We sell tooling to job shops that run SK40 machining centres, and they ask us for a collet chuck holder for plain-shank drills and end mills.
They already own ER32 collets, pull studs and spanners, so we will sell the holder with its clamping nut only.

1. Volume is 8,000 a year, at a works cost of 45 euros or less.
2. Spindle and changer: ISO 7388-1, SK40. Taper 7:24, 44.45 mm at the gauge plane, 68.4 mm long; flange 63.55 mm across, 3.2 to 19.1 mm ahead of the gauge plane; data chip pocket 10 x 4.6 mm. From the flange to 35 mm, nothing over 50 mm across.
3. Pull stud: M16, full thread to 32 mm from the tail, pilot 17 mm.
4. Collets: ISO 15488, ER32. Seat mouth 32 mm, 8 degrees a side, 34 mm of room. Shanks of 2 to 20 mm; each collet closes by 1 mm.
5. Nuts must interchange: M40 x 1.5, 50 mm across, six slots for the ER32 UM spanner. Tightening torque reaches 170 N m.
6. A stuck collet must come out as the user undoes the nut, with up to 3 kN of pull.
7. The depth of the tool must be adjustable over 15 mm or more, and the setting must stay when the tool is out.
8. With any collet gripping, the front stands no more than 80 mm ahead of the gauge plane. Side force is 3 kN, 120 mm ahead of that plane.
9. Speed 12,000 rpm, balance G6.3. Run-out between taper and collet seat 0.005 mm or less.
10. Coolant comes through the spindle at up to 70 bar and needs 25 mm² of open way to the tool.
11. Taper and seat must last 50,000 tool changes. No rust after a year on the shelf.
12. The maker is a forging and machining works. It has no thread grinder, and its boring bars reach five diameters deep.

The designer's answer:

**What the loads come to**

1. *Collet thrust.* At a friction of 0.12, the M40 x 1.5 thread takes a lever of 2.94 mm and the nut's cone one of 3.54 mm. So 170 N m gives 170,000 / 6.48 = about 26 kN. The thread's lead angle is 0.7 degrees, far below its friction angle, so the nut stays tight without a lock.
2. *Pull and bending in the nose.* Their sum is greatest at the nut's rear end on an open collet, where the nose measures 38.2 mm over the thread's root and 29.3 mm inside. The side force bends it with 3,000 x 72.5 = 218 N m, or 61 N/mm². If the whole thrust also passes here, it adds 26,000 / 470 = 55 N/mm². The sum of 116 is far below the core's yield of about 590. But the bending reverses at every turn, so fatigue at the thread's root still has to be worked out.

**Keeping the nose short with a depth stop behind the collet**

3. The nose ends 57 mm ahead of the gauge plane. The nut's face then stands at 70 mm on an open collet and 65.6 mm on one closed by 1 mm.
4. The chamber for the depth stop runs back inside the taper, to 21 mm behind the gauge plane. A chamber that began at the gauge plane would push the nose 21 mm forward and the nut to 91 mm, past the limit of 80. The taper still has a wall of 8.9 mm there.
5. The chamber ends 78 mm from the nose in a bore of 20.5 mm. A 16 mm boring bar fits this bore and, at five diameters, reaches 80 mm.
6. The neck is 40 mm across with a 5 mm fillet at the flange. The fillet meets the flange at 50 mm, the most that the changer allows.

**One body, hard outside and tough inside**

7. The body is forged. Its solid outline weighs 1.3 kg, while 65 mm bar of the same length weighs 3.3 kg. At 8,000 a year that saves up to 16 tonnes of chips, less stock and flash, which serves the cost target.
8. The steel is 16MnCr5 with a case of 58 to 60 HRC, 0.8 mm deep. Taper and seat get a hard skin for tool changes, over a tough core. Steel hardened right through to that figure would be brittle at the relief and the slots.
9. The threads are painted with stop-off before carburising. A 1.5 mm pitch thread is only about 0.9 mm deep, so the case would go right through its crests.
10. With no thread grinder, the nose thread's flanks are cut to size before hardening, in the chucking that bores the seat. Only the crests are ground.

**Getting the collet out again**

11. The nut carries an off-centre lip, 1.2 mm thick, that hooks into the collet's groove. Its bore is 32.8 mm, 1.2 mm off the axis, so the wide side reaches 1.3 mm behind the 33 mm head. The collet is tilted in and clicks upright.
12. A centred lip reaching as deep would have a bore of 30.4 mm, and the head would have to shrink by 2.6 mm to pass. A separate off-centre ring would need a seat of its own and another piece to make.
13. Closing a collet by 1 mm takes 3.6 mm at the seat and 0.9 mm at the nut's 30 degree cone, 4.4 mm in all. The nut has 5 mm before its lip meets the nose.

**A nut with little wall under its spanner slots**

14. The outside and the thread are fixed, so the wall between slot floor and thread relief is only 1.7 mm. Two 0.8 mm cases would almost meet in it. The nut is therefore 42CrMo4, hardened through to about 42 HRC.
15. The slots are forged. Milling them would mean 48,000 cuts a year. Forging asks for 3 degrees of draft, rounded floor corners and an open front end.
16. Thread engagement is 8.2 mm on an open collet and 11.2 mm on a closed one. With half the thread cylinder counted, the worst shear is 26,000 / 495 = 53 N/mm².

**A depth stop that lets coolant past**

17. The stop is an M22 x 1.5 screw. Its thread bore of 20.5 mm lets a 20 mm shank follow it; an M20 thread would stop that shank at its mouth.
18. Coolant passes through two 4.3 mm holes beside a solid middle, 29 mm² in all. One central 6 mm hole has nearly the same area, but thin shanks would drop through it. A wide shank on the stop covers the holes, and coolant then runs along the screw's front slot. At 3 mm wide and 4.5 mm deep, this has 2 x 3 x 4.5 = 27 mm²; a slot of 2 x 2.5 mm would have only 10 mm². The rear slot is cut to the same size.
19. An O-ring in a groove round the screw drags in the body's thread to keep the setting. A 5 mm lock ring in the thread ahead of this screw would cut the travel from 18.7 to 13.7 mm, under the 15 required.

**Balance at 12,000 rpm**

20. G6.3 allows 6.3 / 1,257 x 1,100 g = 5.5 g mm. The notch, the chip pocket and the unequal drive slots are offset by four 3 mm holes in the gripper groove. Four 2 mm holes in the nut's rear face offset the lip.

**Making**

- Body: forge, parted in the flange; turn from both ends; mill slots, notch and pocket; drill; mask threads; case-harden; check the threads' hardness; blacken; grind the taper, then the seat while held by the taper; balance with a nut on.
- Nut: forge with slots; turn from both ends; mill the lip; drill; harden; blacken; grind the cone.
- Stop screw: turn and thread from 42CrMo4 bar, drill, slot both ends, harden, blacken.
- Bought: O-ring 16 x 3, NBR.

**Assembly**

1. Wash, demagnetise and gauge the pieces.
2. Roll the oiled O-ring into the screw's groove and run the screw in from the nose, plain end first.
3. Oil the nose thread and screw on the nut by hand.
4. Check balance, oil and pack.

**Check against the brief**

1. Cost: not costed; the works must price all pieces against the 45 euros before release. The forgings, forged slots, unground thread and O-ring serve it.
2. Spindle and changer sizes: met; 50 mm at the fillet, 40 mm on the neck.
3. Pull stud: met; full thread to 32 mm behind a 17 mm pilot.
4. Collets: seat, room and closing stroke met. Shanks of up to 3 mm can drop into the stop's front slot and sit 4.5 mm deeper. A 3 mm shank may catch on its edge instead, so the user must check its depth; a wider slot would only pass this on to thicker shanks.
5. Nut: interchange sizes met. Strength at 170 N m is met by calculation: 53 N/mm² in the thread, where the body's core bears about 340 in shear, and about 230 N/mm² of hoop stress at the seat's thin mouth, against a yield of about 590, if the collet's 98 kN of wedging spreads evenly over the seat. The cone's 45 kN of spreading puts about 180 N/mm² of hoop stress in the nut's front, under its slots, where the yield is about 1,150.
6. Extraction at 3 kN: to be tested. Lip stress is estimated at 770 N/mm² against a yield of about 1,150.
7. Depth setting: range met, 18.7 mm clear of the collet's room. The ring's hold is to be tested. Shanks that go in less than about 45 mm miss the stop and are held by the collet alone. Those that go in less than 45 + 15 = 60 mm can use only part of the range, so for both the target is missed. Question to the buyer: may these shanks go without a kept depth or with less range, or should we add a second stop screw, with a pin that reaches into the collet, at extra cost?
8. Projection: met, 70 mm at most. Side force: met for yield, at 116 of about 590 N/mm². Fatigue isn't shown; it needs a sum with the thread's notch factor before release.
9. Balance and run-out: to be tested. The nut is balanced by its shape only, so run-out of its forged slots uses up part of the allowance.
10. Coolant way: 29 mm² with the tool off the stop. Missed with wide shanks on the stop that are solid or whose coolant channels open beside its front slot. Shanks over 5.5 mm begin to cover the holes, and from 14 mm up only the front slot is open, which gives 27 mm² to a tool whose coolant channels open over it. The screw's face can shut channels that open beside the slot, so the user must turn such a tool until they lie over it. A solid shank leaves open only the slot's ends, inside the thread's bore: at 16 mm that is 2 x 3 x (10.25 - 8) = 13.5 mm², so solid shanks over 12 mm miss the target. Question to the buyer: may they be cooled from outside? Pressure is met: 7 x 32.8 / 5.2 = 44 N/mm² at the thin mouth, which with the collet's 230 makes 274, under half the core's yield. The holder has no seal, so plain collets leak through their slits.
11. Wear and rust: to be tested. Bright faces rely on the oil film alone.
12. Works limits: met, though narrowly for the boring bar, at 78 of its 80 mm. The soft threads depend on careful masking, so they need a hardness check.

The model that follows has no second stop screw. The holder can't be released before the buyer has answered on short shanks and on cooling solid ones.

design.py (build123d, millimetres) builds the pieces and their assembly, and ends with product, the parts list, where each made piece names the folder of its shop programs. Its other words: bodies: what moves as one, the first standing still; joints: a tree, each at 0 in the pose drawn; holds_by: the pair that keeps a setting, or hand, or load; stops: copies that meet at the end of a range; order: each copy with the way it comes from, and how far; show: about six seconds of the product at work; stands: false if it is held, hung or bolted down; mounted: what a wall, door or bench holds; comes_out: pulls right out; part_of: the larger machine; yearly: how many are made in a year; spec: the ratings, loads, sizes and flows of such a product.

FILE: design.py
"""SK40 ER32 collet chuck holder: body, clamping nut, and length stop screw with its friction ring."""

from math import hypot, radians, tan

from build123d import *


# Body: z runs from the gauge plane toward the nose. Shank and flange to ISO 7388-1, SK40.
GAUGE_D, TAPER_L, TAPER = 44.45, 68.4, 7 / 24
TAIL_D = GAUGE_D - TAPER * TAPER_L
FLANGE_D, FLANGE_BACK, FLANGE_FRONT = 63.55, 3.2, 19.1
COLLAR_FILLET = 0.8
CHAMFER, FLANGE_CHAMFER = 1, 0.7
THREAD_SINK = 0.3  # countersink beyond an inside thread's major diameter
GROOVE_Z, GROOVE_ANGLE = 11.1, 30
GROOVE_ROOT_D, GROOVE_ROOT_W, GROOVE_KNEE_D = 56.25, 3.75, 57.8
GROOVE_MOUTH_W = GROOVE_ROOT_W + (FLANGE_D - GROOVE_KNEE_D) * tan(radians(GROOVE_ANGLE))
SLOT_W, SHALLOW_FLOOR, DEEP_FLOOR, SLOT_FLARE_AT = 16.1, 25, 22.8, 30.2
NOTCH, SLOT_FILLET = 18.5, 0.5
CHIP_D, CHIP_DEPTH = 10, 4.6  # data chip pocket, DIN 69873

# Holes in the groove's root that balance the notch, the pocket and the unequal slots
BALANCE_D, BALANCE_DEPTH, BALANCE_ANGLES = 3, 11.5, (144, 159, 174, 189)

# Seat for an SK40 pull stud, ISO 7388-3
PILOT_D, PILOT_L, PILOT_MOUTH_D, PILOT_LEAD = 17, 8.2, 19, 1.7
PILOT_RELIEF_D, PILOT_RELIEF_W = 17.6, 1.3  # run-out for the grinding wheel
STUD_D, STUD_PITCH, STUD_FULL_DEPTH = 16, 2, 32  # M16
TAP_LEAD = 3  # pitches of run-out behind a full thread
STUD_DEPTH = STUD_FULL_DEPTH + TAP_LEAD * STUD_PITCH
PASSAGE_D = STUD_D - STUD_PITCH

# Nose for an ER32 collet, ISO 15488
NECK_END, NECK_FILLET = 38, 5
NOSE_Z = 57  # the nut's face stands 70 from the gauge plane on an open collet, 65.6 on one closed by 1
NOSE_D, PITCH, THREAD_L = 40, 1.5, 16  # M40 x 1.5, under the nut
RELIEF_D, RELIEF_FILLET, RELIEF_ANGLE = 37.7, 0.8, 30  # DIN 76-B
RELIEF_DEPTH = (NOSE_D - RELIEF_D) / 2
RELIEF_BACK, RELIEF_FRONT = NECK_END + RELIEF_DEPTH, NOSE_Z - THREAD_L
CREST_END = RELIEF_FRONT + RELIEF_DEPTH / tan(radians(RELIEF_ANGLE))
SEAT_D, SEAT_ANGLE, SEAT_CHAMFER = 32, 8, 0.4
CAVITY_D, CAVITY_DEPTH = 23.5, 34
SEAT_END = NOSE_Z - (SEAT_D - CAVITY_D) / 2 / tan(radians(SEAT_ANGLE))
CAVITY_END = NOSE_Z - CAVITY_DEPTH

# Stop screw, M22 x 1.5, on which the tool's end rests, and its chamber
STOP_D, STOP_L, STOP_PILOT_D, STOP_PILOT_L = 22, 26, 20, 9
STOP_SLOT_W, STOP_SLOT_DEPTH, COOLANT_D, COOLANT_R = 3, 4.5, 4.3, 4.9
RING_CORD, RING_GROOVE_D, RING_GROOVE_W, RING_Z = 3, 16.6, 4, 17  # O-ring 16 x 3, ISO 3601
STOP_Z, STOP_THREAD_END, CHAMBER_END = -8, -17, -21  # the thread's end includes its run-out
CHAMBER_D = STOP_D - PITCH
DRILL_POINT = 118

# Nut, ER32 UM, ISO 15488: z runs from its front face, so all of it lies below 0
NUT_D, NUT_L = 50, 22.5
NUT_FACE_D, BEVEL_ANGLE, BEVEL_ROUND = 40, 35, 2
BEVEL_L = (NUT_D - NUT_FACE_D) / 2 * tan(radians(BEVEL_ANGLE))
MOUTH_D, RIM_D, RIM_L = 27, 28.5, 0.4
CONE_START, CONE_END, CONE_ANGLE = 0.6, 4.9, 30
CONE_D = MOUTH_D + 2 * (CONE_END - CONE_START) * tan(radians(CONE_ANGLE))
UNDERCUT_D, LIP_FRONT, LIP_BACK = 36, 6.8, 8
LIP_D, LIP_OFFSET, LIP_CHAMFER = 32.8, 1.2, 0.4  # the collet's head, 33 across, clicks through it
NUT_RELIEF_D, NUT_RELIEF_W = 40.5, 3
NUT_BALANCE_D, NUT_BALANCE_DEPTH, NUT_BALANCE_R = 2, 5, 22.3  # holes in the rear face that balance the lip
NUT_BALANCE_ANGLES = (135, 165, 195, 225)
SPANNER_SLOTS, SPANNER_W, SPANNER_FLOOR, SPANNER_L = 6, 7.6, 21.5, 15
SPANNER_DRAFT, SPANNER_RAMP, SPANNER_CROWN, SPANNER_FILLET = 3, 40, 7, 0.8

NUT_Z = NOSE_Z + LIP_BACK  # without a collet the nut runs on until its lip meets the nose
AXIS_HEIGHT = FLANGE_D / 2


def corners_at(sketch, *points):
    """The sketch's corners that lie at these points."""
    return [v for v in sketch.vertices() if any((Vector(v) - Vector(p)).length < 0.01 for p in points)]


def drill_point(diameter):
    return diameter / 2 / tan(radians(DRILL_POINT / 2))


def drilled(diameter, depth):
    """A blind hole along +z that ends in the drill's point."""
    with BuildPart() as hole:
        with BuildSketch(Plane.XZ):
            Polygon((0, 0), (diameter / 2, 0), (diameter / 2, depth), (0, depth + drill_point(diameter)), align=None)
        revolve(axis=Axis.Z)
    return hole.part


def make_body():
    rim, neck, tail = FLANGE_D / 2, NOSE_D / 2, -TAPER_L
    relief = [(RELIEF_D / 2, RELIEF_BACK), (RELIEF_D / 2, RELIEF_FRONT)]
    with BuildPart() as body:
        # Taper, flange, neck and nose
        with BuildSketch(Plane.XZ) as outline:
            Polygon((0, tail), (TAIL_D / 2, tail), (GAUGE_D / 2, 0), (GAUGE_D / 2, FLANGE_BACK), (rim, FLANGE_BACK),
                    (rim, FLANGE_FRONT), (neck, FLANGE_FRONT), (neck, NECK_END), *relief, (neck, CREST_END),
                    (neck, NOSE_Z), (0, NOSE_Z), align=None)
            chamfer(corners_at(outline, (TAIL_D / 2, tail), (neck, NOSE_Z)), CHAMFER)
            chamfer(corners_at(outline, (rim, FLANGE_BACK), (rim, FLANGE_FRONT)), FLANGE_CHAMFER)
            fillet(corners_at(outline, (neck, FLANGE_FRONT)), NECK_FILLET)
            fillet(corners_at(outline, (GAUGE_D / 2, FLANGE_BACK)), COLLAR_FILLET)
            fillet(corners_at(outline, *relief), RELIEF_FILLET)
        revolve(axis=Axis.Z)

        # Gripper groove
        with BuildSketch(Plane.XZ):
            flank = [(GROOVE_ROOT_D / 2, GROOVE_ROOT_W / 2), (GROOVE_KNEE_D / 2, GROOVE_ROOT_W / 2), (rim, GROOVE_MOUTH_W / 2)]
            Polygon(*[(r, GROOVE_Z - w) for r, w in flank], *[(r, GROOVE_Z + w) for r, w in reversed(flank)], align=None)
        revolve(axis=Axis.Z, mode=Mode.SUBTRACT)

        # Stud pilot and thread, coolant passage
        with BuildSketch(Plane.XZ):
            floor = tail + PILOT_L
            Polygon((0, tail), (PILOT_MOUTH_D / 2, tail), (PILOT_D / 2, tail + PILOT_LEAD), (PILOT_D / 2, floor - PILOT_RELIEF_W),
                    (PILOT_RELIEF_D / 2, floor - PILOT_RELIEF_W), (PILOT_RELIEF_D / 2, floor),
                    (STUD_D / 2 + THREAD_SINK, floor), (STUD_D / 2, floor + THREAD_SINK),
                    (STUD_D / 2, tail + STUD_DEPTH), (PASSAGE_D / 2, tail + STUD_DEPTH), (PASSAGE_D / 2, 0), (0, 0), align=None)
        revolve(axis=Axis.Z, mode=Mode.SUBTRACT)

        # Collet seat and stop screw chamber
        with BuildSketch(Plane.XZ):
            Polygon((0, CHAMBER_END - drill_point(CHAMBER_D)), (CHAMBER_D / 2, CHAMBER_END),
                    (CHAMBER_D / 2, STOP_THREAD_END), (STOP_D / 2, STOP_THREAD_END),
                    (STOP_D / 2, CAVITY_END - THREAD_SINK), (STOP_D / 2 + THREAD_SINK, CAVITY_END),
                    (CAVITY_D / 2, CAVITY_END), (CAVITY_D / 2, SEAT_END), (SEAT_D / 2, NOSE_Z), (0, NOSE_Z), align=None)
        revolve(axis=Axis.Z, mode=Mode.SUBTRACT)
        chamfer(body.edges().group_by(Axis.Z)[-1].sort_by(SortBy.RADIUS)[0], SEAT_CHAMFER)

        # Drive slots with broken edges, and the orientation notch
        with BuildSketch() as slots:
            for floor, turn in ((SHALLOW_FLOOR, -90), (DEEP_FLOOR, 90)):
                wall = [(floor, SLOT_W / 2), (SLOT_FLARE_AT, SLOT_W / 2), (rim, SLOT_W / 2 + rim - SLOT_FLARE_AT)]
                Polygon(*[(r, -w) for r, w in wall], *reversed(wall), align=None, rotation=turn)
            with Locations((NOTCH, -NOTCH)):
                Rectangle(rim, rim, align=(Align.MIN, Align.MAX))
            fillet([v for v in slots.vertices() if hypot(v.X, v.Y) < GROOVE_ROOT_D / 2], SLOT_FILLET)
        extrude(amount=NECK_END, mode=Mode.SUBTRACT)

        # Their chamfers on the flange's front
        with BuildSketch(Plane.XY.offset(FLANGE_FRONT - FLANGE_CHAMFER)):
            with Locations((0, -SHALLOW_FLOOR)):
                RectangleRounded(SLOT_W, rim, SLOT_FILLET, align=(Align.CENTER, Align.MAX))
            with Locations((NOTCH, -NOTCH)):
                RectangleRounded(rim, rim, SLOT_FILLET, align=(Align.MIN, Align.MAX))
        extrude(amount=2 * FLANGE_CHAMFER, taper=-45, mode=Mode.SUBTRACT)

        # The deep slot's floor runs out in the neck's fillet, so only its walls are chamfered
        with BuildSketch(Plane.XZ.offset(-DEEP_FLOOR)):
            with Locations((0, FLANGE_FRONT - FLANGE_CHAMFER)):
                Trapezoid(SLOT_W + 4 * FLANGE_CHAMFER, 2 * FLANGE_CHAMFER, 135, align=(Align.CENTER, Align.MIN))
        extrude(amount=-rim, mode=Mode.SUBTRACT)

        # Data chip pocket
        with BuildSketch(Plane.XZ.offset(SHALLOW_FLOOR)):
            with Locations((0, GROOVE_Z)):
                Circle(CHIP_D / 2)
        extrude(amount=-CHIP_DEPTH, mode=Mode.SUBTRACT)
        fillet(body.edges(Select.LAST).sort_by(Axis.Y)[-1], SLOT_FILLET)

        # Balancing holes
        hole = drilled(BALANCE_D, BALANCE_DEPTH + 1)
        with Locations(*[Rot(Z=angle) * Pos(GROOVE_ROOT_D / 2 + 1, 0, GROOVE_Z) * Rot(Y=-90) for angle in BALANCE_ANGLES]):
            add(hole, mode=Mode.SUBTRACT)
    return body.part


def spanner_slot():
    """The rib of the forging die that forms one slot: drafted walls and floor, and a crowned ramp at the blind end."""
    slope, back = tan(radians(SPANNER_DRAFT)), SPANNER_FLOOR + SPANNER_W
    with BuildPart() as rib:
        with BuildSketch(Plane.XZ):
            Polygon((SPANNER_FLOOR, 0), (SPANNER_FLOOR + NUT_L * slope, -NUT_L), (back, -NUT_L), (back, 0), align=None)
        extrude(amount=SPANNER_W / 2, both=True)
        draft(rib.faces().filter_by(Axis.Y), Plane.XY, -SPANNER_DRAFT)
        fillet(rib.edges().filter_by(Axis.Y, reverse=True).sort_by(Axis.X)[:2], SPANNER_FILLET)
        with Locations(Pos(SPANNER_FLOOR + SPANNER_L * slope, 0, -SPANNER_L) * Rot(Y=-SPANNER_RAMP)):
            Cylinder(SPANNER_CROWN, NUT_L, align=(Align.MAX, Align.CENTER, Align.CENTER), mode=Mode.SUBTRACT)
    return rib.part


def make_nut():
    outside, major, thread_end = NUT_D / 2, NOSE_D / 2, -LIP_BACK - NUT_RELIEF_W
    with BuildPart() as nut:
        with BuildSketch(Plane.XZ) as outline:
            Polygon((0, -NUT_L), (outside, -NUT_L), (outside, -BEVEL_L), (NUT_FACE_D / 2, 0), (0, 0), align=None)
            fillet(corners_at(outline, (outside, -BEVEL_L), (NUT_FACE_D / 2, 0)), BEVEL_ROUND)
            chamfer(corners_at(outline, (outside, -NUT_L)), CHAMFER)
        revolve(axis=Axis.Z)

        # Mouth, cone for the collet's nose, and undercut
        with BuildSketch(Plane.XZ):
            Polygon((0, -LIP_FRONT), (UNDERCUT_D / 2, -LIP_FRONT), (UNDERCUT_D / 2, -CONE_END), (CONE_D / 2, -CONE_END),
                    (MOUTH_D / 2, -CONE_START), (MOUTH_D / 2, -RIM_L), (RIM_D / 2, 0), (0, 0), align=None)
        revolve(axis=Axis.Z, mode=Mode.SUBTRACT)

        # Thread and its relief
        with BuildSketch(Plane.XZ):
            Polygon((0, -NUT_L), (major + THREAD_SINK, -NUT_L), (major, THREAD_SINK - NUT_L), (major, thread_end),
                    (NUT_RELIEF_D / 2, thread_end), (NUT_RELIEF_D / 2, -LIP_BACK), (0, -LIP_BACK), align=None)
        revolve(axis=Axis.Z, mode=Mode.SUBTRACT)

        # Off-centre bore, which leaves the extractor lip, with a lead-in for the collet's head
        with BuildSketch(Plane.XY.offset(-LIP_BACK)):
            with Locations((LIP_OFFSET, 0)):
                Circle(LIP_D / 2)
        extrude(amount=LIP_BACK - LIP_FRONT, mode=Mode.SUBTRACT)
        chamfer(nut.edges(Select.LAST).sort_by(Axis.Z)[0], LIP_CHAMFER)

        # Balancing holes, behind the wide side of the lip
        hole = drilled(NUT_BALANCE_D, NUT_BALANCE_DEPTH)
        with Locations(*[Rot(Z=angle) * Pos(NUT_BALANCE_R, 0, -NUT_L) for angle in NUT_BALANCE_ANGLES]):
            add(hole, mode=Mode.SUBTRACT)

        # Spanner slots
        slot = spanner_slot()
        with PolarLocations(0, SPANNER_SLOTS):
            add(slot, mode=Mode.SUBTRACT)
    return nut.part


def make_stop_screw():
    major, pilot = STOP_D / 2, STOP_PILOT_D / 2
    groove_back, groove_front = RING_Z - RING_GROOVE_W / 2, RING_Z + RING_GROOVE_W / 2
    with BuildPart() as screw:
        # Plain pilot, which leads the screw into its thread and bottoms in the chamber; thread; groove for the ring
        with BuildSketch(Plane.XZ) as outline:
            Polygon((0, 0), (pilot, 0), (pilot, STOP_PILOT_L), (major, STOP_PILOT_L + major - pilot), (major, groove_back),
                    (RING_GROOVE_D / 2, groove_back), (RING_GROOVE_D / 2, groove_front), (major, groove_front),
                    (major, STOP_L), (0, STOP_L), align=None)
            chamfer(corners_at(outline, (pilot, 0), (major, groove_back), (major, groove_front), (major, STOP_L)), CHAMFER)
        revolve(axis=Axis.Z)

        # Coolant holes beside the middle, which is solid and stops the thinnest shank
        with PolarLocations(COOLANT_R, 2):
            Hole(COOLANT_D / 2)

        # A screwdriver slot at each end; the front one leads coolant across the tool's end
        with Locations((0, 0, 0), (0, 0, STOP_L)):
            Box(2 * STOP_D, STOP_SLOT_W, 2 * STOP_SLOT_DEPTH, mode=Mode.SUBTRACT)
    return screw.part


def make_friction_ring():
    """The O-ring as it is stretched into its groove, before the body's thread squeezes it."""
    with BuildPart() as ring:
        Torus((RING_GROOVE_D + RING_CORD) / 2, RING_CORD / 2)
    return ring.part


if __name__ == "__main__":
    lying = Location((0, 0, AXIS_HEIGHT), (0, -90, 0))
    assembly = Compound(children=[
        lying * make_body(),  # Body-1
        lying * Pos(0, 0, NUT_Z) * make_nut(),  # Clamping nut-1
        lying * Pos(0, 0, STOP_Z) * make_stop_screw(),  # Stop screw-1
        lying * Pos(0, 0, STOP_Z + RING_Z) * make_friction_ring(),  # Friction ring-1
    ])


def on_axis(z):
    """A point of the body's axis, in the product's frame."""
    return [-z, 0, AXIS_HEIGHT]


def thread(male, d, pitch, start, end):
    return {"male": male, "d": d, "pitch": pitch, "from": [0, 0, start], "to": [0, 0, end]}


FORWARD = [-1, 0, 0]
TURN = 360 / PITCH  # degrees for each mm of travel
NUT_TRAVEL = NUT_L - LIP_BACK
STOP_BACK = CHAMBER_END - drill_point(CHAMBER_D - STOP_PILOT_D + 2 * CHAMFER) - STOP_Z
TOOL_TIP = 120  # from the gauge plane
ON_CONE = [(CONE_START + CONE_END) / 2 - NUT_Z, (MOUTH_D + CONE_D) / 4, AXIS_HEIGHT]

product = {
    "name": "SK40 ER32 collet chuck holder",
    "yearly": 8000,
    "part_of": "milling machine",
    "stands": False,
    "mounted": ["Body-1"],  # in the spindle; pull stud and collet are sold separately
    "pieces": {
        # Taper, rims, groove flanks, neck chamfer, nose and its thread's crests, pilot and seat are ground bright; the rest of the body is black
        # The nose thread's flanks are cut to size before hardening and are not ground
        "Body": {"folder": "body", "material": "case-hardening steel 16MnCr5", "finish": "ground steel",
                 "threads": [thread(True, NOSE_D, PITCH, NOSE_Z, RELIEF_FRONT),
                             thread(False, STOP_D, PITCH, CAVITY_END, STOP_THREAD_END),
                             thread(False, STUD_D, STUD_PITCH, PILOT_L - TAPER_L, STUD_DEPTH - TAPER_L)]},
        # The nut's cone and the rim of its mouth are bright
        "Clamping nut": {"folder": "clamping_nut", "material": "alloy steel 42CrMo4", "finish": "blackened steel",
                         "threads": [thread(False, NOSE_D, PITCH, -NUT_L, -LIP_BACK - NUT_RELIEF_W)]},
        "Stop screw": {"folder": "stop_screw", "material": "alloy steel 42CrMo4", "finish": "blackened steel",
                       "threads": [thread(True, STOP_D, PITCH, STOP_PILOT_L, STOP_L)]},
        "Friction ring": {"bought": "ORING 16x3", "material": "rubber NBR"},
    },
    "bodies": {"body": ["Body-1"], "nut": ["Clamping nut-1"], "stop": ["Stop screw-1", "Friction ring-1"]},
    "joints": [
        # In use a collet grips between 1200 and 140 degrees, and its preload on the self-locking thread holds the nut;
        # here the nut is empty and runs on to the nose
        {"name": "clamp", "type": "screw", "on": "body", "moves": "nut", "at": on_axis(NOSE_Z), "axis": FORWARD,
         "pitch": PITCH, "range": [0, NUT_TRAVEL * TURN], "comes_out": True},
        {"name": "length", "type": "screw", "on": "body", "moves": "stop", "at": on_axis(STOP_Z), "axis": FORWARD,
         "pitch": PITCH, "range": [STOP_BACK * TURN, (CAVITY_END - STOP_Z) * TURN], "comes_out": True,
         "holds_by": ["Friction ring-1", "Body-1"]},
    ],
    "stops": [{"joint": "clamp", "at": 0, "between": ["Clamping nut-1", "Body-1"]},
              {"joint": "length", "at": STOP_BACK * TURN, "between": ["Stop screw-1", "Body-1"]}],
    "order": [
        {"put": ["Body-1"]},
        {"group": "stop", "steps": [{"put": ["Stop screw-1"]}, {"put": ["Friction ring-1"], "from": FORWARD, "travel": STOP_L - RING_Z + 5}]},
        {"put": ["@stop"], "from": FORWARD, "travel": NOSE_Z - STOP_Z + 5},
        {"put": ["Clamping nut-1"], "from": FORWARD, "travel": NUT_TRAVEL + 5},
    ],
    "show": [
        {"move": {"clamp": 2160}, "seconds": 2.5},
        {"move": {"length": 1440}, "seconds": 1},
        {"move": {"clamp": 0}, "seconds": 2.5},
    ],
    "spec": {
        "size": [TAPER_L + NUT_Z, 61.2, FLANGE_D],  # narrower across the drive slots
        "grams": 1100,
        "mates": [["Body-1", "SK40 holder"], ["Body-1", "SK40 stud seat"], ["Body-1", "ER32 chuck"], ["Clamping nut-1", "ER32 nut"]],
        "loads": [
            {"joint": "clamp", "newton_metres": 170},  # the nut's greatest tightening torque
            {"on": "Clamping nut-1", "newtons": 26000, "way": FORWARD, "at": ON_CONE},  # the collet's thrust; it acts all round the cone
            {"on": "Body-1", "newtons": 3000, "way": [0, 1, 0], "at": on_axis(TOOL_TIP)},  # the side force of the cut
            {"in": "Body-1", "bar": 70},
        ],
        # Coolant leaves through the tool or the collet's slits; the holder has no seal.
        # The stop screw's two holes have the area of this bore
        "flows": [{"of": "coolant", "bar": 70, "in": on_axis(PILOT_L - TAPER_L), "out": on_axis(SEAT_END), "bore": 6}],
    },
}
